**Who and why**
- A rental firm lends welding equipment to small fabricators. It wants an arc welding station: a six-axis robot arm with a one-axis positioner that turns the work.
- Customers weld long pressed steel channels and turn them over to reach both sides. Each station moves to a new hall several times a year, and hirers are not gentle with it.

**The work**
- Typical piece: a channel 2.4 m long, 320 mm wide and 250 mm deep.
- Up to 500 kg, centred up to 120 mm off the turning axis. One full turn each way.

**The arm**
- 10 kg on the tool face; 1,420 mm reach to the wrist centre.
- At least 150°/s on each of the three main axes.
- The wire returns to a taught point within ±0.1 mm.
- 300 A welding at 30% duty. No cable may catch on work or clamps.
- 8,000 hours of welding before a main drive is replaced.

**Moving and upkeep**
- Floor fixings within 4.2 × 1.2 m. Under 1 t in all, with a 50 kg workpiece.
- Craned without work on four chain legs, up to 45° from upright.
- All axes keep their positions while unplugged.
- Every axis holds its load when power fails (ISO 10218-1).
- Welding cables are changed without unplugging motor wiring.

**Must fit**
- Arm foot: four M16 on a 250 mm square.
- Tools: eight M4 on a 56 mm circle, 50 mm pilot.
- Three-phase 200 V from a separate controller; separate welding source, with an EN 60974-12 plug, size 35–70.
- Indoor halls with spatter and grinding dust.

**Business**
- 300 a year, mid-priced; low upkeep counts for more than purchase price.
- The maker has machining, gear cutting, grinding, sheet metal, welding, printing and painting, and buys from foundries, forges, moulders, and drive and electronics suppliers.

---

## What the long channel asks of the layout

I put the turning axis 520 mm in front of J1. The channel's near flange then ends at √(1,345² + 360²) = 1,392 mm from J1, inside the 1,420 mm reach. The far flange ends at 1,507 mm, so the positioner turns it to the near side first.

| Choice | Taken | Alternative, and why it loses |
|---|---|---|
| Covering 2.4 m | Fixed pedestal | A travelling track adds a driven axis and moving cables for length that the arm already covers |
| Holding the work | Driven headstock, plain tailstock | A single faceplate would carry 4,900 N × 1.26 m = 6.2 kN m of tilt |
| Torch cable | Through J4, past the open side of the wrist, through the flange | Outside, its loop sweeps the clamps |
| J1 drive | Hollow reducer, motor beside it | A motor on the axis blocks the way for the cables |
| Current return | Sprung brush on the tail shaft | A cable would wind up over two turns of travel |

The arm's lengths follow from the reach: 150 mm from J1 to J2, 600 mm to J3, then 200 mm up and 640 mm forward. 150 + 600 + √(200² + 640²) = 1,420 mm.

## Torque, axis by axis

For the wrist I assume the tool's centre of mass 100 mm ahead of the flange and 100 mm aside. That is 10 × 9.81 × 0.224 = 22 N m about J4 and J5, and 10 N m about J6. J4 also carries the forearm's castings and motors, which lie to one side of its axis; their share has still to be worked out.

| Axis | Ratio | Holds, N m | Rated / peak, N m | °/s |
|---|---|---|---|---|
| J1 | 106 | starts and stops only | 490 / 1,225 | 210 |
| J2 | 126 | about 485 | 412 / 1,029 | 190 |
| J3 | 141 | under 200 | 245 / 612 | 210 |
| J4 | 37.6 | 22, plus the forearm | 40 / 90 | 400 |
| J5 | 28.1 | 22 | 30 / 60 | 400 |
| J6 | 39.8 | 10 | 20 / 40 | 600 |
| Positioner | 119 | about 660 | 760 / 2,250 | 99 |

J2 decides the arm. Its 8 N m motor gives 8 × 126 = 1,008 N m, about 800 after losses. The reducer is rated at 412 N m for 6,000 h at 15 rpm. If welding averages 5 rpm, full stretch gives 6,000 × 3 × (412/485)^(10/3) ≈ 10,400 h. The overload stays open until the hirers' average speed is worked out: above 6,000 × 15 × 0.58 / 8,000 = 6.5 rpm, J2 needs a larger reducer.

On the positioner, the work needs 500 × 9.81 × 0.12 = 589 N m. The frame's own offset adds about 70.

The reducers of J1 to J3 bring their own main bearings. Crossed-roller bearings carry J4 and J5, and an angular pair carries J6.

## Steel under the shoulder and elbow bolts

The aluminium castings hold the J2 and J3 reducers by friction. Eight M10 bolts at 45 kN on an 84 mm circle hold 8 × 45,000 × 0.15 × 0.042 = 2,270 N m at J2, against a peak of 1,029. Bare bolt heads would crush the casting, so 4 mm steel rings spread their load.

The J1 reducer's case has twelve bolt holes, of which the turret uses nine. Of the other three, one would open into the pinion's pocket, one would leave only about 3 mm of metal beside it, and one lies under the shoulder's wall. Drawn to 14 kN, which the casting bears under bare heads, the nine hold 9 × 14,000 × 0.15 × 0.102 = 1,930 N m, against a peak of 1,225.

Steel blocks stop J1 at 171° each way. Studs with rubber buffers stop J2 and J3 just past their ranges.

## A wrist with a hole through it

The J4 motor hangs under the elbow casing; those of J5 and J6 lie one behind the other in the forearm. Right-angle stages turn the drive onto each axis. I use face gears with spur pinions: the pinions are hobbed, and their axial position does not set the mesh. The J5 and J6 pinions pass 15 mm below and above the J5 axis, so both drives fit in one housing.

The passage is 52 mm wide at J4 and 45 mm at J6. The price is play. Each face gear is shimmed to 0.06 mm of backlash. At J5 that is 0.06 / 37 × 384 = 0.6 mm at the wire, or about 0.9 with the spur stages.

## A frame that also carries current

Two 60 × 100 × 4 mm box rails carry the work. With the load 120 mm to one side, one rail takes 84% of it: about 1.2 kN m at the head clamp, or 50 MPa beside the rod hole.

Current returns through the seat bars' bare undersides, the frame, tail shaft and brush. Phenolic plates, 6 mm at the head and 4 mm at the tail, keep it out of the reducer and bearing. The tail bearing aligns itself and its shaft can slide, so a slightly bent frame loads the headstock only a little.

For lifting, four M20 eye bolts stand on the bed. Its 12 mm plate would give them only 0.6 d of thread, so each screws into a 32 mm long boss that bears under the plate. If the stiff bed hangs on two diagonal legs, each takes about 570 / 2 / cos 45° = 403 kg, the one at the heavier head end somewhat more, against 860 kg rated.

## Pieces and processes at 300 a year

This volume repays patterns and cores, but hardly die-casting dies.

| Pieces | Material | Process and what it asks |
|---|---|---|
| Base, headstock housing | Cast iron | Sand cast, milled; draft and 3 mm on machined faces |
| Turret, upper arm, elbow, forearm, motor and wrist housings | Aluminium A356 | Cored sand castings, milled; openings that carry the cores |
| Yoke, motor plate, J6 housing and nose | Aluminium 6061-T6 | Milled from plate |
| Pinions, wheels, face gears | 16MnCr5 | Turned, hobbed or tooth-milled, hardened, ground, lapped; run-out for the tools |
| J1 and J4 pipes, tool flange | Steel C45 | Turned; hardened, ground seal tracks |
| Pedestal, bed, stocks, frame | Steel S235 | Laser-cut or sawn, welded; frame seats milled afterwards |
| Brackets, covers, guards | S235, DC01, aluminium 5052 | Laser-cut, bent |
| Shoulder cover | PC-ABS V0 | Injection moulded; the one tool whose cost is doubtful |
| Insulators | Phenolic laminate | Milled or turned |
| Guide tube | Acetal | Sawn |

Servos with brakes, reducers, bearings, seals, feeder, torch, connectors and cable clamps are bought.

## Two harnesses

Motor wiring rises through the J1 pipe, loops to the upper arm and runs under a cover to the elbow. The welding cable and gas hose form a second harness beside it. Opening the clamps frees them without unplugging a motor.

Four loose 10 mm² leads bear about 240 A continuously; 300 A at 30% duty heats like 300 × √0.3 ≈ 165 A. J1's 170° gathers in 410 mm of upright run: 415° a metre, against about 528 allowed.

## Assembly and service

1. Weld pedestal, bed and frame; anchor the first two.
2. Build up base, J1 reducer and turret; bolt on the upper arm with both its reducers.
3. Build the elbow gearbox and the wrist on the bench, then mount them.
4. Lay the motor harness, fit the feeder, then lay the welding cable; fit the covers.
5. Line up both stocks on shims with the frame between them; only then ream and pin them. Fit the torch last.

The wheels on the pinion shafts and the J6 face gear slide off cold, for service and for changing shims.

## Check against the brief

- **Reach:** met, 1,420 mm.
- **10 kg payload:** to be tested; J2 holds more than its reducer's rating, so its average speed must be known first, and J4's full load.
- **Main-axis speed:** met; the slowest, J2, turns at 4,000 / 126 × 6 = 190°/s, against 150.
- **±0.1 mm:** missed when the load on the wrist reverses, by about 0.9 mm at the wire. Points must be approached from one side; whether ±0.1 mm then holds is to be tested. Can your hirers work with that rule, or should we work out preloaded wrist gears, which would add cost, friction and wear?
- **8,000 h:** to be tested; 10,400 h calculated for J2.
- **Channel and full turn:** met; 2,994 mm between frame ends, 334 mm between clamp rods, ±360°. Frame and clamps swing within about 300 mm; the bed lies 528 mm below the axis.
- **500 kg, 120 mm off axis:** to be tested; 660 of 760 N m.
- **300 A at 30%:** the arm's leads suffice; the torch's heating is to be tested.
- **Cables clear of the work:** to be tested. J4 and J6 together can turn the torch cable 460°, more than it bears, so the torch's rotating connection must release the twist.
- **Floor:** met, 3.80 × 1.02 m of 4.2 × 1.2 m.
- **Mass:** 847 kg with work, estimated; to be weighed.
- **Craning:** missed on the arm; the positioner's eyes are to be proof-loaded. The arm is lifted separately; it has four M10 sling threads but no eye bolts yet, and this lift is still to be tested. Chains on those threads would lean on the J1 motor and a cable clamp. Before release it needs a bolted-on lifting frame, with threads to match, whose rated eyes sit above the centre of mass and keep the chains clear, or it could fall and injure someone: with its pedestal it weighs about 847 − 50 − 570 = 227 kg, or 227 / 2 / cos 45° = 160 kg a leg if two carry. The frame's shape, its threads and the arm's pose in the lift have still to be worked out.
- **Positions kept:** met by four C cells in the arm's base and four in the headstock's shelf. Cells in the controller would be cut off from the positioner whenever it is unplugged.
- **Holding without power:** every motor has a spring-applied brake; to be tested. The brakes' torques must first be specified: the positioner's needs at least 660 / 119 = 5.5 N m.
- **Welding cable change:** to be tested; the base's rear plate must come off with the motor wiring still plugged in.
- **Foot, tool face, supply and welding plug:** met; four M16 on a 250 mm square, eight M4 on 56 mm with a 50 mm pilot, 200 V three-phase motors, EN 60974-12 plug of size 35–70.
- **Spatter and dust:** to be tested; all six arm joints have lip seals.
- **Price:** not costed. Upkeep isn't shown to be low either: intervals for oil, grease, cells and brush have to be worked out.

One more weak spot remains. J2 swung alone can meet the positioner's frame at about 78°, so the controller must hold a barred zone round the frame, which turns with it; this zone has still to be programmed and tested. The model still lacks the arm's lifting frame.

design.py (build123d, millimetres) builds the pieces and their assembly, and ends with product, the parts list, where each made piece names the folder of its shop programs. Its other words: bodies: what moves as one, the first standing still; joins: how the copies of a body hold; joints: a tree, each at 0 in the pose drawn; couples: gears, screws, belts and cables; order: each copy with the way it comes from, and how far; show: about six seconds of the product at work; stands: false if it is held, hung or bolted down; mounted: what a wall, door or bench holds; carries: the load of its use; yearly: how many are made in a year; spec: the ratings, loads, sizes and flows of such a product; drives: what moves each axis; tools: tool points with their payload; unit: two parts of one bought reducer or screw; harnesses: wires and cables with their ends, holds and runs, cut to length; tolerances: datums, sizes and fits that matter, by piece. Part 1 of 6:

FILE: design.py
"""Arc welding station: a six-axis hollow-wrist arm (10 kg, 1,420 mm) on its pedestal, and a one-axis positioner."""

import math
from bisect import bisect
from functools import cache
from itertools import accumulate
from typing import NamedTuple

from build123d import *


WAYS = {"+X": Vector(1, 0, 0), "-X": Vector(-1, 0, 0), "+Y": Vector(0, 1, 0), "-Y": Vector(0, -1, 0), "+Z": Vector(0, 0, 1), "-Z": Vector(0, 0, -1)}
PITCH = {3: 0.5, 4: 0.7, 5: 0.8, 6: 1, 8: 1.25, 10: 1.5, 12: 1.75, 14: 2, 16: 2, 20: 2.5}  # ISO 261 coarse
CLEARANCE = {3: 3.4, 4: 4.5, 5: 5.5, 6: 6.6, 8: 9, 10: 11, 12: 13.5, 14: 16, 16: 18}  # ISO 273 medium up to M12
SLIP, LID_SLIP = 0.04, 0.16  # off the diameter of a pilot, and of a large lid's
DRAFT, PRESSURE_ANGLE = math.tan(math.radians(1.2)), math.radians(20)
NIP = 0.3  # left open between two pieces that clamp a bearing ring
STOCK = 3  # on a casting's machined faces
CUT = Mode.SUBTRACT


class Bolts(NamedTuple):
    """Screws of one joint. The spots lie on the tapped piece's face; the heads bear `grip` further along `way`."""
    way: str
    spots: list
    d: int
    length: float
    grip: float
    kind: str = "ISO4762"
    through: float = 0  # thickness of the tapped wall, if the thread goes through it

    @property
    def depth(self):
        return self.through or math.ceil(self.length - self.grip + 1.5 * PITCH[self.d])

    def seen_from(self, place):
        """The same screws in the frame of a piece that stands at `place`."""
        return self.moved(place.inverse())

    def moved(self, place):
        turned_way = (place * Pos(WAYS[self.way])).position - place.position
        return self._replace(way=max(WAYS, key=lambda w: WAYS[w].dot(turned_way)), spots=[tuple((place * Pos(s)).position) for s in self.spots])


class Gear(NamedTuple):
    module: float
    teeth: int
    shift: float = 0

    @property
    def pitch_r(self):
        return self.module * self.teeth / 2

    @property
    def tip_r(self):
        return self.pitch_r + self.module * (1 + self.shift)

    @property
    def root_r(self):
        return self.tip_r - 2.25 * self.module

    @property
    def backlash(self):
        return 0.02 * self.module  # lapped

    @property
    def base_r(self):
        return self.pitch_r * math.cos(PRESSURE_ANGLE)

    def half_tooth(self, r):
        """Half the angle that a tooth fills at a radius."""
        thick, roll = self.module * (math.pi / 2 + 2 * self.shift * math.tan(PRESSURE_ANGLE)) - self.backlash, math.acos(min(self.base_r / r, 1))
        return thick / 2 / self.pitch_r + math.tan(PRESSURE_ANGLE) - PRESSURE_ANGLE - math.tan(roll) + roll


class FaceGear(NamedTuple):
    """A crown of teeth for a spur pinion whose axis passes `offset` beside the gear's own."""
    pinion: Gear
    teeth: int
    offset: float
    inner_r: float
    outer_r: float
    top: float  # tooth tips over the gear's back


class Hub(NamedTuple):
    """A wheel's seat, with a parallel key to DIN 6885 A whose back lies `key_floor` from the axis."""
    bore: float
    length: float
    key: int
    key_l: int
    key_floor: float


class Studs(NamedTuple):
    """End stops that stand toward -y: steel studs pressed into a casting, each with a rubber buffer round it."""
    spots: list
    sunk: float
    proud: float
    d: float = 22
    buffer: float = 33


class Clamp(NamedTuple):
    """A split cable clamp to DIN 3015. It stands on z = 0, and its bores (y, diameter) run along x."""
    across: float
    high: float
    bores: list
    screws: Bolts


class Motor(NamedTuple):
    """An AC servo: flange face at z = 0, shaft along +z, sockets toward +x."""
    square: float
    corner: float
    flange: float
    stator: float
    brake: float
    encoder: float
    cap: float
    pilot: float
    pilot_h: float
    bolt_circle: float
    bolt: int
    shaft: float
    shaft_end: float
    key: float
    end_screw: int


class Reducer(NamedTuple):
    """A cycloidal reducer: carrier face at z = 0, case toward +z."""
    carrier: float
    bore: float
    seal: float
    body: float
    flange: float
    spigot: float
    body_z: float
    flange_z: float
    seat_z: float
    end_z: float


def facing(way, at=(0, 0, 0)):
    """The place at a point whose z runs along `way`."""
    return Plane(at, x_dir=(0, 1, 0) if "X" in way else (1, 0, 0), z_dir=WAYS[way]).location


def tie_place(at, along, way):
    """Where a cable tie or clamp holds a bundle that runs `along` a sheet whose face looks along `way`."""
    return Plane(at, x_dir=WAYS.get(along, along), z_dir=WAYS[way]).location


def point(axis, at, u, v):
    return {"X": (at, u, v), "Y": (u, at, v), "Z": (u, v, at)}[axis]


def polar(r, angle):
    return r * math.cos(math.radians(angle)), r * math.sin(math.radians(angle))


def circle(axis, at, d, angles, centre=(0, 0)):
    return [point(axis, at, centre[0] + polar(d / 2, a)[0], centre[1] + polar(d / 2, a)[1]) for a in angles]


def spaced(count, first=0):
    return [first + 360 * k / count for k in range(count)]


def grid(axis, at, us, vs):
    return [point(axis, at, u, v) for u in us for v in vs]


def mirrored(half):
    """Corners (u, v, radius) of one half, and their images across v = 0."""
    return [*half, *((u, -v, *r) for u, v, *r in reversed(half) if v)]


def oblong(u0, u1, v0, v1, r=0):
    return [(u0, v0, r), (u1, v0, r), (u1, v1, r), (u0, v1, r)]


def octagon(half, flat, r=0, centre=(0, 0)):
    return [(centre[0] + u, centre[1] + v, r) for u, v in mirrored([(half, flat), (flat, half), (-flat, half), (-half, flat)])]


# ---------------------------------------------------------------- axes and pose
SHOULDER_X, SHOULDER_Z, UPPER_ARM_L, ELBOW_RISE, FOREARM_L, FLANGE_X = 150, 450, 600, 200, 640, 100
PEDESTAL_H = 470
POSE = {"J1": 57, "J2": 30, "J3": 15, "J4": -15, "J5": 45, "J6": 0}  # from upper arm upright and forearm level; forward and down count positive

BASE = Pos(0, 0, PEDESTAL_H) * Rot(0, 0, -90)  # in each link's frame x is forward and y is left
TURRET = BASE * Rot(0, 0, POSE["J1"])
ARM = TURRET * Pos(SHOULDER_X, 0, SHOULDER_Z) * Rot(0, POSE["J2"], 0)
ELBOW = ARM * Pos(0, 0, UPPER_ARM_L) * Rot(0, POSE["J3"], 0)
FOREARM = ELBOW * Pos(0, 0, ELBOW_RISE) * Rot(POSE["J4"], 0, 0)
YOKE = FOREARM * Pos(FOREARM_L, 0, 0) * Rot(0, POSE["J5"], 0)
TOOL = YOKE * Pos(FLANGE_X, 0, 0) * Rot(POSE["J6"], 0, 0)

# ---------------------------------------------------------------- motors, reducers, gears and bearings
MAIN_MOTOR = Motor(square=130, corner=32, flange=24, stator=128, brake=46, encoder=31, cap=90, pilot=110, pilot_h=7, bolt_circle=145, bolt=8, shaft=19, shaft_end=43.5, key=6, end_screw=8)
ELBOW_MOTOR = Motor(square=90, corner=22, flange=12, stator=102, brake=38, encoder=27, cap=78, pilot=80, pilot_h=7, bolt_circle=100, bolt=6, shaft=14, shaft_end=30, key=5, end_screw=5)
WRIST_MOTOR = Motor(square=60, corner=14, flange=8, stator=73, brake=30, encoder=22, cap=48, pilot=50, pilot_h=3, bolt_circle=70, bolt=4, shaft=9, shaft_end=20, key=3, end_screw=3)
J1_REDUCER = Reducer(carrier=176, bore=71, seal=192, body=222, flange=222, spigot=184, body_z=9, flange_z=55, seat_z=68, end_z=76)
J2_REDUCER = Reducer(carrier=115, bore=37, seal=127, body=133, flange=159, spigot=130, body_z=8, flange_z=16, seat_z=42, end_z=60)
J3_REDUCER = Reducer(carrier=90, bore=27, seal=104, body=111, flange=133, spigot=108, body_z=6, flange_z=12, seat_z=35, end_z=52)
HEAD_REDUCER = J1_REDUCER._replace(carrier=199, seal=215, body=250, flange=250, spigot=210)
J1_REDUCTION, J2_REDUCTION, J3_REDUCTION, HEAD_REDUCTION = 32.54, 126, 141, 36.75
SEAL_W = 7
J1_GROOVE, J2_GROOVE, J3_GROOVE, GROOVE_W, GROOVE_DEPTH = 104, 104, 82, 3, 1.6  # under the carriers; a 2 mm O-ring is squeezed 20%
THIN_RING_GAP = 1.2  # a 1.5 mm O-ring is squeezed 20%
WRIST_MOTOR_SEAT = (WRIST_MOTOR.pilot, WRIST_MOTOR.pilot_h + 0.5), (44, WRIST_MOTOR.pilot_h + THIN_RING_GAP)

J1_PINION, CENTRE_GEAR = Gear(2, 24), Gear(2, 78)
MOTOR_PINION, J4_WHEEL, COUNTER_WHEEL, WRIST_WHEEL = Gear(0.8, 18), Gear(0.8, 107), Gear(0.8, 54), Gear(0.8, 45)
ANGLE_PINION, IDLER = Gear(1.5, 12, 0.3), Gear(1.5, 20)
# Each is quenched under a press, held on its teeth while bore and seat are ground, and lapped with its pinion. A shim ground round SHIM_T sets it to CROWN_PLAY,
# of which 0.02 of run-out takes 0.022, and 50 K of warming at J4 another 0.02.
CROWN_PLAY, CROWN_FLANK, CROWN_ROOT_WALL, SHIM_T = 0.06, 2.25, 0.15, 0.8
J4_CROWN = FaceGear(ANGLE_PINION, teeth=76, offset=0, inner_r=57, outer_r=65, top=15.05)
WRIST_CROWN = FaceGear(ANGLE_PINION, teeth=45, offset=15, inner_r=38, outer_r=43, top=7.55)
J6_CROWN = WRIST_CROWN._replace(top=10.05)
FLANGE_CROWN = FaceGear(IDLER, teeth=51, offset=0, inner_r=38, outer_r=42.5, top=9)
J5_CROWN_WEB, J6_CROWN_WEB, J5_CROWN_HUB, J6_CROWN_HUB = 3.8, 6.3, 56, 22
PINION_OVER_CROWN = ANGLE_PINION.tip_r - 2 * ANGLE_PINION.module

CENTRE_BEARING, J4_BEARING, J5_BEARING, J6_BEARING = (65, 85, 10), (80, 110, 13), (45, 70, 10), (60, 78, 10)  # bore, outside, width
PINION_BEARING, LIGHT_BEARING, SMALL_BEARING, NEEDLE_CUP = (12, 32, 10), (12, 24, 6), (8, 16, 5), (10, 14, 12)  # 7201 B, 6901, 688, HK1012
SMALL_JOURNAL = SMALL_BEARING[0] + 0.004  # k5
TIP_BEARING = (10, 19, 5)  # 6800, C0 840 N: beyond a motor pinion's teeth it takes 320 of their 393 N, and leaves the motor's shaft 25 MPa of bending
COUNTER_CUP, THRUST_WASHER, COUNTER_FLOAT = (10, 14, 10), (10.2, 18, 1.5), 0.2  # HK1010, C0 5.1 kN, against 880 N at the peak of J5
CUP_SEAT, TIP_SEAT, TIP_JOURNAL = NEEDLE_CUP[1] - 0.02, TIP_BEARING[1] - 0.008, TIP_BEARING[0] - 0.01  # N7, K6 and g6: the pinion slides in with its motor
SHORT_SPACER, LONG_SPACER = 16, 26
PINION_JOURNAL, J6_BEARING_SPAN = (2 * size[2] + SHORT_SPACER for size in (PINION_BEARING, LIGHT_BEARING))
J6_JOURNAL = J6_BEARING_SPAN + LONG_SPACER
PINION_HUB, HUB_SLIP = Hub(bore=12, length=22, key=4, key_l=20, key_floor=3.5), 0.01  # H6/g5: it slides on and off cold, over a fitted key, and the end screw clamps it
HOOK_D, J4_WHEEL_HOOKS, J6_CROWN_HOOKS = 9, (40, spaced(4)), (35, spaced(3, 60))  # holes for a puller's hooks, and for a key to the screws behind: circle, angles
COUNTER_HUB = Hub(bore=10, length=12, key=3, key_l=10, key_floor=3.2)
WHEEL_FACE, J4_WHEEL_Z, HUB_D, HUB_NOSE_D, SHAFT_WASHER = 8, 10, 22, 18, (4.3, 15, 3)
J4_TEETH, J5_TEETH, J6_TEETH = (7, 19), (6, 18), (14, 26)  # from each shaft's shoulder

# ---------------------------------------------------------------- cable clamps
# One holds each end of the loops over J1, J2 and J3, and the sheet under it ends flush with it. A twin has the arm's harness in its first bore, the welding cable in its second.
# Their screws bear on plastic, and are drawn to 3 kN only, with thread lock: under half of what the threads in the brackets bear.
CLAMP_W, CLAMP_MOUTH, CLAMP_COVER_T, LANES = 30, 3, 3, 36
THICK_BORE, WELD_BORE, THIN_BORE = 19, 17.2, 13.5  # each is 0.7 under its bundle
THICK_CLAMP = Clamp(50, 36, [(0, THICK_BORE)], Bolts("+Z", grid("Z", 0, (0,), (-16.5, 16.5)), 6, 30, 25))  # DIN 3015-1, size 3
THIN_CLAMP = Clamp(42, 33, [(0, THIN_BORE)], Bolts("+Z", grid("Z", 0, (0,), (-13, 13)), 6, 25, 20))  # DIN 3015-1, size 2
TWIN_CLAMP = Clamp(67, 37, [(-LANES / 2, THIN_BORE), (LANES / 2, WELD_BORE)], Bolts("+Z", [(0, 0, 0)], 8, 45, 40, "ISO7380"))  # DIN 3015-3, size 3D; the low head clears the arm on its rear stop
BASE_CLAMP, WELD_CLAMP = TWIN_CLAMP._replace(bores=[(LANES / 2, THICK_BORE), (-LANES / 2, WELD_BORE)]), THICK_CLAMP._replace(bores=[(0, WELD_BORE)])

# ---------------------------------------------------------------- pedestal and base
PEDESTAL_FOOT, PEDESTAL_FOOT_T, PEDESTAL_TOP, PEDESTAL_TOP_T, PEDESTAL_WALL = 420, 20, 330, 25, 10
PEDESTAL_WALL_H = PEDESTAL_H - PEDESTAL_FOOT_T - PEDESTAL_TOP_T
PEDESTAL_FRONT_Y, PEDESTAL_SIDE_X, PEDESTAL_ANCHORS = 150, 130, 185

FOOT, FOOT_T, BASE_WALL, DECK_Z, NOSE_PAD_Z, BASE_SHOULDER, BASE_H, J1_FACE = 141.5, 16, 8, 190, 182, 207, 213, 210
FOOT_PLAN = mirrored([(FOOT, FOOT, 16), (55, FOOT, 8), (40, 130, 8), (-45, 130, 8), (-60, FOOT, 8), (-FOOT, FOOT, 16)])
BASE_LOW = mirrored([(139, 62, 30), (32, 127, 60), (-72, 127, 30), (-101, 100, 12)])
BASE_HIGH = mirrored([(135, 16, 14), (32, 103, 60), (-50, 103, 50), (-97, 62, 12)])
BASE_LOW_Z, RATING_PLATE = 8, (64, 26, 0.5)
BASE_LEAN = math.degrees(math.atan2(BASE_LOW[1][1] - BASE_HIGH[1][1], BASE_SHOULDER - BASE_LOW_Z))
RATING_PLATE_AT = Pos(-19, BASE_LOW[1][1], BASE_LOW_Z) * Rot(BASE_LEAN, 0, 0) * facing("+Y", (0, 0, 28))
# connector plate, batteries and board at the rear
REAR_X, REAR_PLATE_T = -96, 4
REAR_WINDOW = [(-72, 44, 10), (72, 44, 10), (42, 176, 10), (-42, 176, 10)]
REAR_PLATE = [(-94, 28, 6), (94, 28, 6), (59, 198, 6), (-59, 198, 6)]
WELD_SOCKET_AT, GAS_UNION_AT, BATTERY_AT = (facing("-X", (REAR_X - REAR_PLATE_T, y, z)) for y, z in ((-32, 144), (58, 56), (-30, 74)))
CONNECTOR_AT = facing("-X", (REAR_X - REAR_PLATE_T, 24, 130)) * Rot(0, 0, 90)
WELD_SOCKET_KEY = oblong(0, 10.5, -2, 2)  # takes the torque of locking the cable on
BOARD_AT = facing("+X", (REAR_X + 6, 23, 60))
BASE_BRACKET_Y, BASE_BRACKET_Z, BRACKET_T = -TWIN_CLAMP.high / 2, 117, 4
BASE_CLAMP_AT = tie_place((0, BASE_BRACKET_Y, 70), "+Z", "+Y")
BASE_BRACKET_SCREWS = Bolts("+X", grid("X", REAR_X, (-45, -35), (BASE_BRACKET_Z,)), 4, 8, BRACKET_T, through=REAR_PLATE_T)
BOARD_SIZE, BOARD_T = (42, 30), 1.6
BASE_BOLTS = Bolts("+Z", grid("Z", 0, (-125, 125), (-125, 125)), 16, 35, FOOT_T, through=PEDESTAL_TOP_T)
REAR_SCREWS = Bolts("-X", [(REAR_X, s * y, z) for y, z in ((84, 37), (68, 115), (51, 182)) for s in (-1, 1)], 5, 12, REAR_PLATE_T, through=13)
CONNECTOR_SCREWS = Bolts("+Z", grid("Z", 0, (-51.5, 51.5), (-16, 16)), 4, 10, 6.5, through=REAR_PLATE_T)  # size 16 B bulkhead housing
BATTERY_SCREWS = Bolts("+Z", grid("Z", 0, (0,), (-35, 35)), 4, 10, 6.5, through=REAR_PLATE_T)
EARTH_SCREW = Bolts("+X", [(REAR_X, 52, 92)], 4, 5, 1, through=REAR_PLATE_T)
BATTERY_CAP_SCREW = Bolts("+Z", [(0, 0, 12)], 4, 12, 6)
BOARD_SCREWS = Bolts("+Z", grid("Z", -6, (-17, 17), (-11, 11)), 3, 12, 6 + BOARD_T, through=REAR_PLATE_T)

# ---------------------------------------------------------------- hollow drive of J1 and the positioner, from the carrier's face
J1_DRIVE = Pos(0, 0, J1_FACE)
CENTRE_GEAR_Z, CENTRE_GEAR_W, CENTRE_GEAR_PILOT, CENTRE_BEARING_Z, DRIVE_MOTOR_Z = 82, 16, 66, 100, 135
DRIVE_MOTOR_Y = J1_PINION.pitch_r + CENTRE_GEAR.pitch_r
DRIVE_MOTOR_AT = facing("-Z", (0, DRIVE_MOTOR_Y, DRIVE_MOTOR_Z)) * Rot(0, 0, 180)
J1_PINION_TEETH = (36, 54)
CARRIER_BOLTS = Bolts("+Z", circle("Z", 0, 140, spaced(6, 30)), 12, 80, 62, through=J1_FACE - DECK_Z)
# Both hollow reducers are built to the robot maker's order, with one length, bore and carrier pattern, and an even ring of holes in the case.
# The turret uses nine of its twelve, drawn to 14 kN: not the two at the pinion's pocket, nor the one under the shoulder's wall. Bolts inside a motor's seat go in before the motor, on sealant.
CASE_HOLES = Bolts("+Z", circle("Z", J1_REDUCER.seat_z, 204, spaced(12, 9)), 10, 50, 32)
CASE_BOLTS, CASE_BOLT_SEAT = CASE_HOLES._replace(spots=CASE_HOLES.spots[:2] + CASE_HOLES.spots[4:-1]), 18
HEAD_CASE_BOLTS = CASE_BOLTS._replace(spots=circle("Z", HEAD_REDUCER.seat_z, 232, spaced(8, 22.5)))
HOLLOW_REDUCERS = {J1_REDUCER: CASE_BOLTS, HEAD_REDUCER: HEAD_CASE_BOLTS}
CENTRE_GEAR_SCREWS = Bolts("+Z", circle("Z", CENTRE_GEAR_Z, 90, spaced(6)), 5, 20, 10, through=12)
MAIN_MOTOR_BOLTS = Bolts("-Z", circle("Z", 0, MAIN_MOTOR.bolt_circle, spaced(4, 45)), 8, 35, MAIN_MOTOR.flange)
J1_PINION_SCREW = Bolts("+Z", [(0, 0, MAIN_MOTOR.shaft_end)], 8, 16, 2.5)
PIPE_D, PIPE_BORE, PIPE_FLANGE_Z, PIPE_TOP, PIPE_TRACK = 55, 49, 200, 334, 14  # like every lip seal, the pipe's runs on a hardened, plunge-ground track
LINER_BORE, LINER_LIP, PIPE_SPIGOT = 46, 4, 12  # the liner stands out at both ends of the pipe, and keeps the cables off the steel
PIPE_SCREWS = Bolts("+Z", circle("Z", PIPE_FLANGE_Z, 68, spaced(4, 45)), 4, 12, 4, through=PIPE_FLANGE_Z - DECK_Z)

# ---------------------------------------------------------------- turret
TABLE_Z, TABLE_TOP, PIPE_BOSS_Z = J1_FACE + J1_REDUCER.seat_z, 326, 330
TABLE_LOW, TABLE_HIGH = octagon(134, 70, 40), octagon(117, 58, 40)
# Stop blocks of J1, one on the base's nose and one under the turret's rear: their teeth meet at 171 degrees each way
J1_STOP_R, J1_STOP_T, J1_STOP_HALF, J1_STOP_FOOT, J1_STOP_TOOTH = 126, 20, 32, 12, (9, 41)  # the tooth's half width and height
J1_STOP_BOLTS = Bolts("+Z", grid("Z", 0, (0,), (-21, 21)), 10, 30, J1_STOP_FOOT)
BASE_STOP_AT, TURRET_STOP_AT = Pos(J1_STOP_R, 0, BASE_H), facing("-Z", (-J1_STOP_R, 0, TABLE_Z))
J2_WALL_Y = (-64.5, -10.5)  # at the table
J2_WALL = [(275, 40, 142), (330, 47, 188), (392, 53, 231), (500, 72, 228), (528, 94, 206)]  # z, rear, front
J2_MOTOR_Y, J2_FACE_Y, BUFFER_SEAT_Y, J2_WALL_TOP = -17, -58, -62, 534
J2_MOTOR_AT = facing("-Y", (SHOULDER_X, J2_MOTOR_Y, SHOULDER_Z)) * Rot(0, 0, -90)
J2_REDUCER_AT = facing("-Y", (0, J2_FACE_Y, 0))
SHOULDER = Pos(SHOULDER_X, 0, SHOULDER_Z)
# The carrier bolts of J2 and J3 are class 12.9, drawn to 45 and 28 kN on a steel ring that spreads this to under 140 MPa on the casting.
# At a friction of 0.15 they hold 2,270 and 1,100 N m, against peaks of 1,029 and 612
BOLT_RING_T, J2_BOLT_RING, J3_BOLT_RING = 4, (60, 103), (38, 74)
J2_CARRIER_BOLTS = Bolts("-Z", circle("Z", 0, 84, spaced(8, 22.5)), 10, 40, 19 + BOLT_RING_T)
J2_CASE_BOLTS = Bolts("-Z", circle("Z", J2_REDUCER.seat_z, 146, spaced(16, 11.25)), 6, 40, 26)
J2_DRAW_BOLT = Bolts("+Z", [(0, 0, MAIN_MOTOR.shaft_end)], 8, 60, 44.5)
J2_STUDS = Studs(circle("Y", BUFFER_SEAT_Y, 208, (216, 254), (SHOULDER_X, SHOULDER_Z)), sunk=36, proud=36)
SLING_X, SLING_Z, SLING_Y = (-53, 53), 290, (-138, 175)
SLING_HOLES = [Bolts(way, grid("Y", y, SLING_X, (SLING_Z,)), 10, 14, 0) for way, y in zip(("-Y", "+Y"), SLING_Y)]
GREASE_PLUG = Bolts("+Y", [(0, SLING_Y[1], 306)], 8, 10, 0)
GREASE_VENT = Bolts("+Z", [(-68, 0, TABLE_TOP - 2)], 8, 10, 0, through=14)
TURRET_BRACKET_Y, TURRET_BRACKET_TOP = -48, 500
PIPE_CLAMP_AT, J1_MOTOR_TIE = (tie_place((x, TURRET_BRACKET_Y, z), "+Z", "+Y") for x, z in ((0, TURRET_BRACKET_TOP - CLAMP_W / 2), (-78, 410)))
TURRET_CLAMP_AT = tie_place((-70, -135, PIPE_BOSS_Z + BRACKET_T), (*polar(1, -60), 0), "+Z")
ARCH_CLAMP_AT = tie_place((-56, TURRET_BRACKET_Y - BRACKET_T, 440), "+Z", "-Y")
TURRET_BRACKET_BOLTS = Bolts("+Z", grid("Z", PIPE_BOSS_Z, (-38, 14), (-68,)), 6, 14, BRACKET_T)
COVER_Y, COVER_WALL = (-9, 118), 3.5
COVER_OUTLINE = [(78, 333, 6), (188, 333, 12), (231, 392, 20), (229, 512, 14), (213, 529, 14), (78, 529, 6)]
COVER_POSTS = Bolts("+Y", [(98, J2_MOTOR_Y, 364), (192, J2_MOTOR_Y, 364)], 5, 10, 0)
COVER_SCREWS = Bolts("+Y", [(x, COVER_Y[1] - COVER_WALL, z) for x, _, z in COVER_POSTS.spots], 5, 10, COVER_WALL, "ISO7380")

# ---------------------------------------------------------------- upper arm
ARM_ROWS = [(-83, -142, -102, 83), (20, -147, -102, 83), (70, -160, -102, 81), (130, -178, -112, 68), (195, -192, -125, 55), (330, -192, -125, 55),
            (475, -192, -125, 55), (535, -184, -112, 63), (585, -170, -107, 69), (669, -165, -107, 69)]  # along, outer face, inner face, half width
ARM_WALL, ARM_FULLNESS, ARM_ROOM = 7, 6, (105, 520)  # wall and cored room
ARM_HOLES, ARM_HOLE_D = (161, 300, 440), 44
J3_FACE_Y = -70
J3_REDUCER_AT = facing("-Y", (0, J3_FACE_Y, 0))
ARM_TIP = Pos(0, 0, UPPER_ARM_L)
# The stop lugs meet their buffers 1 to 2 degrees past the ranges of J2 and J3. The side toward the hub is straight, so that it draws from the sand
ARM_LUGS = [(104, 48, 14), (UPPER_ARM_L - 86, 47, -13)]  # along, half width, half height away from the hub
LUG_Y, TRAY_Y, TRAY_T, TRAY_HALF, TRAY_PADS = -82, -193, BRACKET_T, 41, (218, 452)
CHANNEL_T, CHANNEL_HALF, CHANNEL_DEPTH = 1.5, 21, 28
# The arm's harness runs under the cover. The welding cable runs behind it and leaves lower, clear of the elbow's bracket when J3 folds back.
FOOT_CLAMP_AT, HEAD_CLAMP_AT, LOOP_CLAMP_AT = (tie_place((x, TRAY_Y - TRAY_T, z), "+Z", "-Y") * Rot(0, 0, tilt) for x, z, tilt in ((-LANES / 2, 160, 0), (0, 505, 0), (-70, 410, 15)))
TRAY_SCREWS = Bolts("-Y", grid("Y", TRAY_Y, (-33, 33), [z + step for z in TRAY_PADS for step in (-8, 8)]), 5, 12, TRAY_T + CHANNEL_T)
J3_CASE_BOLTS = Bolts("-Z", circle("Z", J3_REDUCER.seat_z, 122, spaced(18)), 5, 35, 23)
ARM_PLUGS = Bolts("-Y", [(-40, -139, 0), (40, -139, 0), (0, -162, UPPER_ARM_L)], 8, 10, 0)
ARM_NOTCH_Y = -130
ARM_STEPS = (172, -158), (132, -147)  # diameter, level: two arcs round the shoulder, milled where the parting allows no cast ones

# ---------------------------------------------------------------- elbow casing
J3_MOTOR_Y, ELBOW_BACK_Y, WEB_Y, SHELF_Z = -35, -73, -56, 75
J3_MOTOR_AT = facing("-Y", (0, J3_MOTOR_Y, 0)) * Rot(0, 0, 180)
ELBOW_WEB = [(-60, -60, 59), (44, -60, 40), (122, 14, 12), (122, 150, 6), (84, 150, 6), (84, 104, 10), (50, 92, 10), (40, 72, 6), (-60, 72, 14)]
J4_REAR, J4_CREASE, J4_FRONT, J4_HALF, J4_FLAT, J4_FRONT_HALF, J4_ROOM = 78, 141, 182, 85, 37, 69, 140
# gearbox of J4
J4_PINION_X, GEAR_CASE_Z, GEAR_CASE_TOP, GEAR_CASE_BORE, GEAR_LID_T = 128, 57, 103, 90, 10
J4_MOTOR_XY = (J4_PINION_X - 40, 30)
GEAR_CASE = [(-58, 108, 148), (-25, 74, 179), (0, 50, 180), (25, 51, 179), (52, 52, 153), (70, 53, 126)]  # y, rear, front
GEAR_LID = [(100, -52, 6), (153, -52, 8), (179, -24, 8), (179, 24, 8), (153, 52, 8), (126, 70, 6), (53, 70, 5), (52, -4, 6)]
J4_MOTOR_AT = facing("+Z", (*J4_MOTOR_XY, GEAR_CASE_Z - GEAR_LID_T)) * Rot(0, 0, -90)
J4_PINION_Z, J4_BEARING_X, J4_SEAL_X, J4_SLEEVE_D = 126, 159, 172, 90
J4_CROWN_X = J4_PINION_X - PINION_OVER_CROWN - J4_CROWN.top
J4_AXIS = facing("+X", (0, 0, ELBOW_RISE))
J4_PIPE_D, J4_PIPE_PRESS, J4_PASSAGE, J4_PLATE_T, SPINDLE_X = 56, 0.06, 52, 8, (116, 178)
SPINDLE_GROOVE = 55, 59  # inside the bolt circle; its O-ring keeps J4's oil out of the cable passage
J4_CROWN_WEB = SPINDLE_X[0] - SHIM_T - J4_CROWN_X
SIDE_PAD_X, SIDE_PAD_Y, SIDE_PAD_Z = 94, 88, (176, 224)
J3_CARRIER_BOLTS = Bolts("-Z", circle("Z", 0, 58, spaced(9)), 8, 35, 15 + BOLT_RING_T)
ELBOW_MOTOR_BOLTS = Bolts("-Z", circle("Z", 0, ELBOW_MOTOR.bolt_circle, spaced(4, 45)), 6, 25, ELBOW_MOTOR.flange)
J3_DRAW_BOLT = Bolts("+Z", [(0, 0, ELBOW_MOTOR.shaft_end)], 5, 55, 46)
J3_STUD = Studs(circle("Y", ELBOW_BACK_Y, 172, (42,)), sunk=24, proud=27)
WRIST_MOTOR_BOLTS = Bolts("-Z", circle("Z", 0, WRIST_MOTOR.bolt_circle, (135, 225, 315)), 4, 16, WRIST_MOTOR.flange, through=12)
WRIST_PINION_TEETH = (32, 44)
TIP_BEARING_Z = WRIST_PINION_TEETH[1] + 1
WRIST_PINION_SCREW = Bolts("+Z", [(0, 0, WRIST_MOTOR.shaft_end)], 3, 30, 24)
GEAR_LID_SCREWS = Bolts("-Z", [(x, y, GEAR_CASE_Z) for x, y in ((174, 20), (174, -20), (148, 46), (148, -46), (94, -39), (76, -7), (125, 60))], 4, 20, GEAR_LID_T)
GEAR_LID_DOWEL = [(J4_MOTOR_XY[0], 63, GEAR_CASE_Z)]  # with the lid's pilot, it lines the motor up with its pinion's bearing
J4_PLATE_SCREWS = Bolts("-Z", circle("Z", J4_REAR, 166, spaced(8, 22.5)), 5, 12, 3)
J4_RETAINER_SCREWS = Bolts("+Z", circle("Z", J4_SEAL_X - THIN_RING_GAP, 119, spaced(8, 22.5)), 4, 14, 5 + THIN_RING_GAP)  # the retainer bears on the outer ring alone
FOREARM_BOLTS = Bolts("-X", circle("X", SPINDLE_X[1], 68, spaced(9)), 6, 90, SPINDLE_X[1] - J4_CROWN_X, through=20)
J4_GUARD_T = 3
GUARD_SCREWS = Bolts("+Y", grid("Y", 70, (76, 100), (GEAR_CASE_Z - GEAR_LID_T / 2,)), 4, 10, J4_GUARD_T, "ISO7380")
ELBOW_BRACKET_BOLTS = Bolts("-Y", grid("Y", -SIDE_PAD_Y, (SIDE_PAD_X,), SIDE_PAD_Z), 6, 12, BRACKET_T)
ELBOW_CLAMP_AT = tie_place((137, -153, 139), "+Y", "-X")
ELBOW_TIE = tie_place((SIDE_PAD_X, -SIDE_PAD_Y - BRACKET_T, ELBOW_CLAMP_AT.position.Z), "-X", "-Y")
SHELF_BOSS_Y, SHELF_PAD_H = 41, 4
SPARE_HOLES = [Bolts(way, spots, 6, 6, 0) for way, spots in (("+Y", grid("Y", SHELF_BOSS_Y, (-38, 12), (65,))), ("+Y", grid("Y", SIDE_PAD_Y, (SIDE_PAD_X,), SIDE_PAD_Z)),
                                                             ("+Y", [(63, GEAR_CASE[-1][0], 80)]), ("-Y", grid("Y", ELBOW_BACK_Y, (106,), (54, 80))))]
J4_SIGHT_GLASS = Bolts("+Y", [(126, SIDE_PAD_Y, 222)], 16, 6, 0, through=28)
J4_OIL_PLUG = Bolts("+Z", [(108, 0, ELBOW_RISE + 90)], 8, 10, 0, through=21)
J4_DRAIN_PLUG = Bolts("-Z", [(155, 0, GEAR_CASE_Z - GEAR_LID_T)], 8, 10, 0, through=GEAR_LID_T + 2)
J3_GREASE_VENT = Bolts("-X", [(-46, -48, 0)], 6, 8, 0)
J4_KEEPER_SCREWS = Bolts("-Z", grid("Z", J4_PINION_Z - PINION_JOURNAL, (J4_PINION_X,), (-20, 20)), 4, 8, 1, "ISO7380")  # their washers lap over the lower bearing
FEEDER_T, FEEDER_X, FEEDER_Y, FEEDER_Z = 4, (-150, 15), (-66, 58), (125, 252)
SHELF_BOLTS = Bolts("+Z", grid("Z", SHELF_Z, (-34, 18), (-18, 24)), 8, 20, FEEDER_T, through=22)
HOSE_CLAMP_AT = tie_place((FEEDER_X[0] - 30, -14, 136), (0, *polar(1, 210)), "-X")
# The feeder is at welding voltage: a plate on each side and a bush on each bolt insulate it from its bracket
WASHERS = {6: (6.4, 12, 1.6), 12: (13, 24, 2.5)}  # ISO 7089: bore, outside, thickness
BUSHES, BUSH_COLLAR = {6: (9, 16, 10), 12: (16, 26, 22.5)}, 3  # hole, collar, length
FEEDER_INSULATOR_T, FEEDER_INSULATOR = 4, oblong(-100, 20, 118, 168, 6)
CHEEK_Y = FEEDER_Y[0] - FEEDER_INSULATOR_T - FEEDER_T, FEEDER_Y[1] + FEEDER_INSULATOR_T + FEEDER_T  # the bracket's outer faces
FEEDER_TIE = tie_place((-10, CHEEK_Y[1], 104), "-X", "+Y")
FEEDER_BOLTS = [Bolts(way, grid("Y", y, (-70, -10), (145,)), 6, 25, FEEDER_INSULATOR_T + FEEDER_T + BUSH_COLLAR + WASHERS[6][2]) for way, y in zip(("-Y", "+Y"), FEEDER_Y)]
# The torch cable slides in a guide tube through J4, which keeps it from the wrist's motor wires
FEEDER_NOSE_D, FEEDER_NOSE_L, GUIDE_D, GUIDE_WALL, GUIDE_X = 38, 14, 30, 2, (-5, 200)
GUIDE_SCREW = Bolts("+Z", [(FEEDER_X[1] + FEEDER_NOSE_L / 2, 0, ELBOW_RISE + GUIDE_D / 2 + 6)], 5, 8, 2, through=7)
POWER_PIN_D, POWER_PIN_X = 13, (GUIDE_X[0] - 16, GUIDE_X[0])  # EN 60974-12, size 35-70
POWER_PIN_SCREW = Bolts("+Z", [(sum(POWER_PIN_X) / 2, 0, ELBOW_RISE + POWER_PIN_D / 2 + 14)], 5, 16, 2, through=15)

# ---------------------------------------------------------------- forearm and wrist housing
HALF_H, RIGHT_Y, LEFT_Y, EAR_Y, SEAT_Y, GATE_FLAT_Y = 50, -116, -8, 6, -104, -115.5  # one section from J4 to the wrist, without a waist
RIB_X, RIB_HALF, RIB_H = (214, 317), 13, 3
SCALLOP = (245, 0), (295, 6)  # x, depth: the forearm's two outer chamfers are hollowed toward the flange's bolts
FOREARM_REAR, FOREARM_ROOM_X, MID_FACE, PLATE_FACE, WRIST_FACE, EAR_T = 183, 198, 333, 486, 498, 12
EAR_SPOTS = ((-109, -1), (-43, 43))
DOWEL_SPOTS, DOWEL_D = ((-84, 45), (-28, -45)), 4
DOWEL_SLIP_D = DOWEL_D + 0.02  # the motor housing and the J6 housing slip onto their pins
# gear trains of J5 and J6
J5_SHAFT, J6_SHAFT = (-86, -WRIST_CROWN.offset), (-91, WRIST_CROWN.offset)  # y, z
WHEEL_CENTRES, COUNTER_CENTRES = MOTOR_PINION.pitch_r + WRIST_WHEEL.pitch_r, MOTOR_PINION.pitch_r + COUNTER_WHEEL.pitch_r
COUNTERSHAFT = (J5_SHAFT[0] + WHEEL_CENTRES, J5_SHAFT[1])
J5_MOTOR_Y, J6_MOTOR_Y = -40, -76
J5_MOTOR = (J5_MOTOR_Y, COUNTERSHAFT[1] + math.sqrt(COUNTER_CENTRES ** 2 - (J5_MOTOR_Y - COUNTERSHAFT[0]) ** 2))
J6_MOTOR = (J6_MOTOR_Y, J6_SHAFT[1] - math.sqrt(WHEEL_CENTRES ** 2 - (J6_MOTOR_Y - J6_SHAFT[0]) ** 2))
J5_MOTOR_AT = facing("+X", (PLATE_FACE, *J5_MOTOR)) * Rot(0, 0, 180)
J6_MOTOR_AT = facing("+X", (MID_FACE, *J6_MOTOR))
CHAMBER_STEP, CHAMBER_END, KEEPER_X, KEEPER_WELL = PLATE_FACE + TIP_BEARING_Z, 545, 555, 13.5
J5_PINION_X, J6_PINION_X = KEEPER_X + PINION_JOURNAL, KEEPER_X + J6_BEARING_SPAN
PINION_WAY = 22.5, 61
WRIST_KEEPER_SCREW = Bolts("-X", [(KEEPER_X, -79.5, 3.5)], 4, 8, 1, "ISO7380")  # its washer laps over the rear bearings of both pinion shafts
COUNTER_TEETH, DRIVE_TEETH, DRIVE_SHAFT_X, DRIVE_PINION_BORE = (34, 44), (8, 18), 355, SMALL_BEARING[0] - 0.01
DRIVE_PIN_D, DRIVE_PIN_Z, DRIVE_HUB = 2, 4.5, 12
DRIVE_TRACK = 12  # hardened length of the drive shaft under its lip seal
WRIST_INNER_Y, WRIST_LID_Y, CROWN_ROOM_Y, J5_SPLIT_Y, RETAINER_T = -51, -110, -67, -61, 3
J5_CROWN_Y = J5_SHAFT[0] + PINION_OVER_CROWN + WRIST_CROWN.top
J6_CROWN_Y = J6_SHAFT[0] - PINION_OVER_CROWN - J6_CROWN.top
WRIST_ROWS = [(WRIST_FACE + EAR_T + 2, -24, -44, 26, -116, -94, 29, 50), (541, -24, -44, 26, -116, -94, 29, 50), (556, -48, -58, 38, -116, -94, 29, 50), (570, -48, -58, 38, -116, -94, 29, 50),
              (590, -48, -55, 42, -115, -110, 45, 50), (661, -48, -55, 42, -114, -110, 45, 50), (691, -48, -55, 14, -114, -110, 16, 20)]  # x; left face, its crease and height; the same on the right; half height
WRIST_LID = mirrored([(690, 20, 8), (661, 49.5, 8), (608, 49.5, 8), (589, 34, 8)])
MID_BOLTS = Bolts("-X", grid("X", MID_FACE, *EAR_SPOTS), 5, 22, EAR_T, through=16)
WRIST_BOLTS = Bolts("-X", grid("X", WRIST_FACE, *EAR_SPOTS), 5, 35, WRIST_FACE - PLATE_FACE + EAR_T, through=16)
LID_T, SIDE_LID_Y, HOOD_T, HOOD_X, HOOD_Y, HOOD_SEAM = 2, -114, 1.5, (186, 410), (55, 42), 343  # the folded hood tapers from its rear end, without a cross crease
LEFT_LID_SCREWS = Bolts("+Y", grid("Y", LEFT_Y, (352, 461), (-45, 45)), 4, 10, LID_T, "ISO7380")
SIDE_LID_SCREWS = Bolts("-Y", grid("Y", SIDE_LID_Y, (360, 458), (-20, 20)), 4, 8, LID_T, "ISO7380", through=6)
HOOD_SCREWS, FRONT_HOOD_SCREWS = ([Bolts(way, grid("Z", z, xs, (-20,)), 4, 8, HOOD_T, "ISO7380", through=6) for way, z in (("+Z", HALF_H), ("-Z", -HALF_H))] for xs in ((235, 295), (374, 400)))
WRIST_LID_SCREWS = Bolts("-Y", circle("Y", WRIST_LID_Y, 99, (-67.5, -22.5, 22.5, 67.5), (FOREARM_L, 0)) + grid("Y", WRIST_LID_Y, (602,), (-36, 36)), 4, 14, WRIST_LID_Y - RIGHT_Y, "ISO7380")
WRIST_SIGHT_GLASS = Bolts("-Y", [(FOREARM_L, RIGHT_Y, 28)], 16, 6, 0, through=6)
WRIST_OIL_PLUG = Bolts("-Y", grid("Y", RIGHT_Y, (FOREARM_L - 28, FOREARM_L + 39), (0,)), 6, 6, 0, "ISO7380", through=6)
J5_RETAINER_SCREWS = Bolts("-Y", circle("Y", CROWN_ROOM_Y + NIP, 79, spaced(6), (FOREARM_L, 0)), 3, 12, RETAINER_T + NIP, "ISO10642", through=WRIST_INNER_Y - CROWN_ROOM_Y - NIP)
J5_RETAINER_AT = facing("-Y", (FOREARM_L, CROWN_ROOM_Y, 0))
WIRE_CLAMP, WIRE_CLAMP_BORE = (265, -26, 36), 9.5
WIRE_CLAMP_SCREW = Bolts("+Z", [(WIRE_CLAMP[0], -40, HALF_H - 5)], 4, 10, 5, "ISO7380")

# ---------------------------------------------------------------- yoke, J6 and torch
YOKE_Y, YOKE_FLOOR_Y, YOKE_FRONT, YOKE_LID_T, IDLER_X, IDLER_WINDOW_X = (-50, -28), -44, 33, 5, 24.4, 42.5
YOKE_OUTLINE = mirrored([(YOKE_FRONT, HALF_H, 0), (-22, HALF_H, 10), (-52, 21, 10)])
J6_OUTLINE = mirrored([(HALF_H, 21, 8), (21, HALF_H, 8), (YOKE_Y[0], HALF_H, 6)])
J6_WALL_X, NOSE_X, NOSE_FLANGE_X, NOSE_END, NOSE_D, FLANGE_D, J6_PIPE_D, J6_PASSAGE = 37, 56, 62, 90, 88, 64, 48, 45
J6_BEARING_X, J6_PIPE_PRESS, TOOL_PILOT = NOSE_X - 2, 0.05, 50
FLANGE_CROWN_X = IDLER_X + IDLER.pitch_r - IDLER.module + FLANGE_CROWN.top
J5_CROWN_AT = facing("-Y", (0, J5_CROWN_Y, 0)) * Rot(0, 0, 180)
CROSS_SHOULDER_Y, CROSS_JOURNAL, CROSS_TURN = -75.2, LIGHT_BEARING[2] + SHIM_T, 180 / ANGLE_PINION.teeth  # one bearing in the J5 gear, the other in the yoke's lid
J6_CROWN_AT, CROSS_SHAFT_AT = (facing("+Y", (0, y, 0)) * Rot(0, 0, 180 + CROSS_TURN) for y in (J6_CROWN_Y, CROSS_SHOULDER_Y))
FLANGE_CROWN_AT = facing("-X", (FLANGE_CROWN_X - FLANGE_X, 0, 0)) * Rot(0, 0, 180)
J5_CROWN_SEAT, J6_CROWN_SEAT, FLANGE_CROWN_SEAT = J5_CROWN_Y - CROWN_ROOM_Y + SHIM_T, CROSS_SHOULDER_Y - CROSS_JOURNAL - J6_CROWN_Y, FLANGE_CROWN_X - J6_BEARING_X + SHIM_T  # from each gear's back to its shim
CROSS_TEETH, LID_PAD_Y, J5_SLEEVE_D = (31.5, 41), -31.5, 52
IDLER_FACE, IDLER_L = (0.5, 9), 12.3
IDLER_PIN_L, IDLER_PIN_SUNK = 22, 4.5
J5_CROWN_BOLTS = Bolts("-Y", circle("Y", J5_SPLIT_Y, 35, spaced(6, 30)), 5, 35, 24)
J5_CROWN_DOWELS, YOKE_LID_DOWELS = circle("Y", J5_SPLIT_Y, 35, spaced(2)), grid("Y", YOKE_Y[1], (12,), (-22.5, 22.5))
SCOOP_DEPTH, IDLER_BOSS_H, YOKE_PIN_DEPTH = 2, 1, 9
YOKE_LID_SCREWS = [Bolts("+Y", [(x, YOKE_Y[1], z) for x, z in mirrored(half)], 4, 12, grip, "ISO7380") for half, grip in (([(4, 36), (-20, 42)], YOKE_LID_T - SCOOP_DEPTH), ([(-44, 19)], YOKE_LID_T))]
YOKE_BOLTS = Bolts("+X", [(YOKE_FRONT, y, z) for y, z in mirrored([(-44, 27), (-34, 43)])], 5, 40, NOSE_FLANGE_X - YOKE_FRONT)
YOKE_DOWELS = ((-44, 39), (-44, -39))
NOSE_SCREWS = Bolts("+X", circle("X", NOSE_X, 99, (-67.5, -22.5, 22.5, 67.5)), 4, 14, NOSE_FLANGE_X - NOSE_X)
FLANGE_SCREWS = Bolts("-X", circle("X", J6_BEARING_X + NIP - FLANGE_X, 54, spaced(8, 22.5)), 3, 18, 12 + NIP)
J6_RETAINER_T = 2
J6_RETAINER_AT = facing("-X", (J6_BEARING_X, 0, 0))
J6_RETAINER_SCREWS = Bolts("-X", circle("X", J6_BEARING_X + NIP, 84, spaced(8)), 3, 8, J6_RETAINER_T + NIP, "ISO7380")
TOOL_HOLES = Bolts("+X", circle("X", 0, 56, spaced(8)), 4, 16, 9)  # tool face: 8 x M4 on 56, pilot 50
INSULATOR_SCREWS = TOOL_HOLES._replace(spots=TOOL_HOLES.spots[::2])
INSULATOR_D, INSULATOR_T, MOUNT_END, NECK_BEND_X, NECK_ANGLE, NECK_TIP, GAS_WAY = 76, 14, 135, 175, 22, 115, 3.5
MOUNT_SCREWS = Bolts("+X", circle("X", INSULATOR_T, 64, spaced(4, 45)), 4, 20, 10, through=INSULATOR_T)

# ---------------------------------------------------------------- positioner, from its axis
AXIS_Y, AXIS_Z = -520, 650
STATION = Pos(0, AXIS_Y, 0)
BED_X, BED_HALF, BED_FOOT_T, BED_TUBE, BED_PLATE_T = (-2010, 1790), 215, 10, (60, 100, 4), 12
BED_TOP = BED_FOOT_T + BED_TUBE[1] + BED_PLATE_T
BED_RAIL_Y = BED_HALF - 8 - BED_TUBE[0] / 2
BED_MID, BED_L = sum(BED_X) / 2, BED_X[1] - BED_X[0]
BED_TIES = [BED_MID + k * (BED_L - 120) / 3 for k in (-1.5, -0.5, 0.5, 1.5)]
# The positioner is lifted without work, on four legs at 45 degrees from upright at most. Each ring faces the hook; a shim that turns it so, where needed, is not drawn
EYE_SPOTS, CRANE_HOOK_X = grid("Z", BED_TOP, (-720, 430), (-BED_RAIL_Y, BED_RAIL_Y)), 10
EYE_THREAD, EYE_SHANK_L, EYE_COLLAR, EYE_RING, EYE_BORE, EYE_H = 20, 30, 40, 72, 40, 71  # DIN 580 M20
EYE_BOSS_D, EYE_BOSS_L, EYE_PILOT, EYE_PILOT_L = 36, 20.5, 28, BED_PLATE_T - 0.5  # a tapped boss bears under the plate, with its pilot just short of the eye's collar
EYE_PLATE_HOLE, EYE_RAIL_HOLE = EYE_PILOT + 0.5, 48  # the rail's hole clears the boss and its weld
EYE_BOSS_THREAD = Bolts("+Z", [(0, 0, EYE_PILOT_L)], EYE_THREAD, EYE_SHANK_L, BED_PLATE_T - EYE_PILOT_L, through=EYE_PILOT_L + EYE_BOSS_L)
EYE_BOSS_LEAD = 1
EYE_RAIL_SPOTS = [(x - BED_MID, 0, BED_TUBE[1] / 2) for x, _, _ in EYE_SPOTS[::2]]
STOCK_FOOT_T, STOCK_WALL, STOCK_HALF, FACE_T, GUARD_T = 20, 10, 150, 20, 1.5
# The welded bed is tapped from one template. Both stocks are lined up on shims with the frame between them; only then are the dowel holes drilled and reamed through foot and bed
STOCK_SHIM_T, PIN_D, PIN_L = 1, 10, 32
STOCK_Z = BED_TOP + STOCK_SHIM_T + STOCK_FOOT_T
FRAME_X, FRAME_HALF, FRAME_TOP, FRAME_TUBE = (-1630, 1364), 205, 820, (60, 100, 4)
FRAME_END_PLATE, FRAME_END_T = 20, 18  # as cut, and at its seat
FRAME_RAIL_Y, FRAME_RAIL_Z = FRAME_HALF - FRAME_TUBE[0] / 2, FRAME_TOP - FRAME_TUBE[1] / 2
FRAME_VENTS = grid("Z", FRAME_END_T, (-FRAME_RAIL_Y, FRAME_RAIL_Y), (FRAME_RAIL_Z - AXIS_Z,))  # let the air out of the rails in welding
FACEPLATE_D, FACEPLATE_T, FACEPLATE_RECESS, FACEPLATE_PILOT = 270, 23, 3, 80
HEAD_INSULATOR_T, TAIL_INSULATOR_T, BUSH_D, WASHER_T = 6, 4, BUSHES[12][0], WASHERS[12][2]  # they keep the welding current out of reducer, bearing and bed
HEAD_DRIVE = STATION * Plane((FRAME_X[1] + FRAME_END_T + HEAD_INSULATOR_T + FACEPLATE_T - FACEPLATE_RECESS, 0, AXIS_Z), x_dir=(0, -1, 0), z_dir=(1, 0, 0)).location
HEAD_X = HEAD_DRIVE.position.X + J1_REDUCER.seat_z  # back of the headstock's face plate
HEAD_DEPTH, HEAD_SHELF_Z, HEAD_SHELF_T, HEAD_R, HEAD_END = 170, 440, 15, 183, 1770
TAIL_X, TAIL_DEPTH, TAIL_T, TAIL_TOP = FRAME_X[0] - 110, 100, 15, 780  # TAIL_X: the tailstock's inner face
TAIL_BACK = TAIL_X - TAIL_DEPTH - 2 * TAIL_T
TAIL_SHAFT_D, TAIL_SHAFT_L, TAIL_GUARD_L, TAIL_GUARD_Z = 50, 270, 120, 480
HEAD_FOOT_BOLTS = Bolts("+Z", grid("Z", BED_TOP, (HEAD_X - 50, HEAD_X + HEAD_DEPTH + 40), (-120, 120)), 12, 35, STOCK_Z - BED_TOP, through=BED_PLATE_T)
TAIL_FOOT_BOLTS = Bolts("+Z", grid("Z", BED_TOP, (TAIL_X + 30, TAIL_BACK - 30), (-120, 120)), 12, 35, STOCK_Z - BED_TOP, through=BED_PLATE_T)
HEAD_DOWELS, TAIL_DOWELS = ([(x, 0.6 * y, STOCK_Z) for x, y, _ in b.spots[::3]] for b in (HEAD_FOOT_BOLTS, TAIL_FOOT_BOLTS))
HEAD_HOUSING_BOLTS = Bolts("-Z", grid("Z", J1_REDUCER.seat_z, (-110, 110), (-110, 110)), 12, 40, FACE_T)
HOUSING_DOWELS = [(120 * s, 85 * s, HEAD_REDUCER.seat_z) for s in (-1, 1)]  # reamed through the bolted housing into the welded stock
FACE_DOWELS = [(STATION.inverse() * HEAD_DRIVE * Pos(s)).position for s in HOUSING_DOWELS]
HEAD_GREASE_PLUGS = Bolts("+Z", [(0, -68, 108), (66, 18, 108)], 8, 8, 0, through=8)  # inlet and outlet
FRAME_BOLTS = Bolts("+Z", circle("Z", 0, 220, spaced(6)), 12, 40, FRAME_END_T + WASHER_T, through=FACEPLATE_T)
HEAD_FRAME_BOLTS = FRAME_BOLTS._replace(length=50, grip=FRAME_BOLTS.grip + HEAD_INSULATOR_T + BUSH_COLLAR)
FRAME_END_HOLES = (9, FRAME_VENTS), (BUSH_D, [(x, y, FRAME_END_T) for x, y, _ in FRAME_BOLTS.spots])
HEAD_END_AT = STATION * facing("-X", (FRAME_X[1] + FRAME_END_T, 0, AXIS_Z)) * Rot(0, 0, 180)
HEAD_PLATE_AT = HEAD_END_AT * Pos(0, 0, -HEAD_INSULATOR_T)
TAIL_END_AT = STATION * facing("+X", (FRAME_X[0] - FRAME_END_T, 0, AXIS_Z))
TAIL_FACE_AT = STATION * facing("+X", (TAIL_X, 0, AXIS_Z))
TAIL_BEARING_AT, TAIL_BEARING_SQUARE, TAIL_BEARING_T = TAIL_FACE_AT * Pos(0, 0, TAIL_INSULATOR_T), 143, 16
TAIL_BEARING_BOLTS = Bolts("+Z", grid("Z", 0, (-55.5, 55.5), (-55.5, 55.5)), 12, 40, TAIL_INSULATOR_T + TAIL_BEARING_T + BUSH_COLLAR + WASHER_T, through=TAIL_T)  # UCF210
# The one tail bearing aligns itself, and floats: its set screw's dog runs in a slot of the shaft, which may slide 5 either way.
INSERT_SCREW = Bolts("+X", [(31.5, 0, 47)], 8, 12, 2.8, "ISO4028", through=7)
DOG, DOG_SLOT, DOG_SLOT_FLOOR = (5.5, 4), (6, 16), 22
BRUSH_AT = STATION * facing("-X", (TAIL_BACK, 0, AXIS_Z))
BRUSH_BOLTS = Bolts("+Z", grid("Z", 0, (-24, 24), (95,)), 6, 20, 10, through=TAIL_T)
GUARD_FRONT_SPOTS, GUARD_FOOT_SPOTS = [(HEAD_X - FACE_T / 2, z) for z in (470, 555, 640)], [(HEAD_X + x, HEAD_SHELF_Z + HEAD_SHELF_T / 2) for x in (60, 160, 260)]
HEAD_GUARD_SCREWS = [Bolts(way, [(x, y, z) for x, z in GUARD_FRONT_SPOTS + GUARD_FOOT_SPOTS], 5, 10, GUARD_T, "ISO7380") for way, y in (("-Y", -HEAD_R), ("+Y", HEAD_R))]
TAIL_GUARD_SCREWS = [Bolts(way, grid("Y", y, (TAIL_BACK + TAIL_T / 2,), (510, 730)), 5, 10, GUARD_T, "ISO7380") for way, y in (("-Y", -STOCK_HALF), ("+Y", STOCK_HALF))]
HATCH = (HEAD_X + 55, HEAD_X + 215, 505, 640)
HATCH_SCREWS = Bolts("-Y", grid("Y", -HEAD_R, (HATCH[0] + 8, HATCH[1] - 8), (HATCH[2] + 8, HATCH[3] - 8)), 4, 8, 2 * GUARD_T, "ISO7380")
WELD_NUT_H = 3.5
HEAD_CONNECTOR_AT = facing("-Z", (HEAD_X + 240, 90, HEAD_SHELF_Z)) * Rot(0, 0, 90)
HEAD_BATTERY_AT = facing("-Z", (HEAD_X + 240, -125, HEAD_SHELF_Z))  # its cells are changed from below
HEAD_EARTH_SCREW = Bolts("+Z", [(HEAD_X + 195, 130, HEAD_SHELF_Z + HEAD_SHELF_T)], 4, 8, 1)
WORK_X, WORK_HALF, WORK_DEPTH, WORK_T, WORK_WINDOWS = (-1050, 1345), 160, 250, 4, (-520, -20, 415)
SEAT_BAR_X, SEAT_BAR_T = (-68, 32), 12  # about each clamp; the work is drawn up against their bare undersides
WORK_TOP = FRAME_TOP - FRAME_TUBE[1] - SEAT_BAR_T
CLAMPS_X, CLAMP_BAR, CLAMP_ROD_L = (-1000, 870), (50, 25), 430
SIDE_PIN, END_PIN = (-40, WORK_HALF + PIN_D / 2, 0), (WORK_X[0] - CLAMPS_X[0] - PIN_D / 2, 0, 0)  # the work is pushed against two side pins and an end pin
DATUM_HOLE = PIN_D - 0.03


# ---------------------------------------------------------------- features, each added to the part that is being built
def outline(axis, at, corners):
    """A closed wire across an axis, through corners (u, v) or (u, v, radius)."""
    spots, bends, edges = [Vector(point(axis, at, *c[:2])) for c in corners], [], []
    for k, (here, corner) in enumerate(zip(spots, corners)):
        back, on = (spots[k - 1] - here).normalized(), (spots[(k + 1) % len(spots)] - here).normalized()
        r, half = (corner[2] if len(corner) > 2 else 0), math.radians(back.get_angle(on)) / 2
        bends.append([here + back * r / math.tan(half), here + (back + on).normalized() * (r / math.sin(half) - r), here + on * r / math.tan(half)] if r else [here])
    for bend, following in zip(bends, bends[1:] + bends[:1]):
        if len(bend) == 3:
            edges.append(Edge.make_three_point_arc(*bend))
        if (following[0] - bend[-1]).length > 1e-6:
            edges.append(Edge.make_line(bend[-1], following[0]))
    return Wire(edges)


def grown(corners, by):
    """The outline moved outward on all sides."""
    spots = [Vector(*c[:2]) for c in corners]
    sense = math.copysign(1, sum(a.cross(b).Z for a, b in zip(spots, spots[1:] + spots[:1])))
    out = []
    for k, (here, corner) in enumerate(zip(spots, corners)):
        a, b = (here - spots[k - 1]).normalized(), (spots[(k + 1) % len(spots)] - here).normalized()
        moved = here + Vector(a.Y + b.Y, -a.X - b.X) * sense * by / (1 + a.dot(b))
        r = corner[2] if len(corner) > 2 else 0
        out.append((moved.X, moved.Y, r and max(r + math.copysign(1, sense * a.cross(b).Z) * by, 1)))
    return out


def prism(axis, start, end, corners, mode=Mode.ADD):
    extrude(Face(outline(axis, start, corners)), end - start, dir=WAYS["+" + axis], mode=mode)
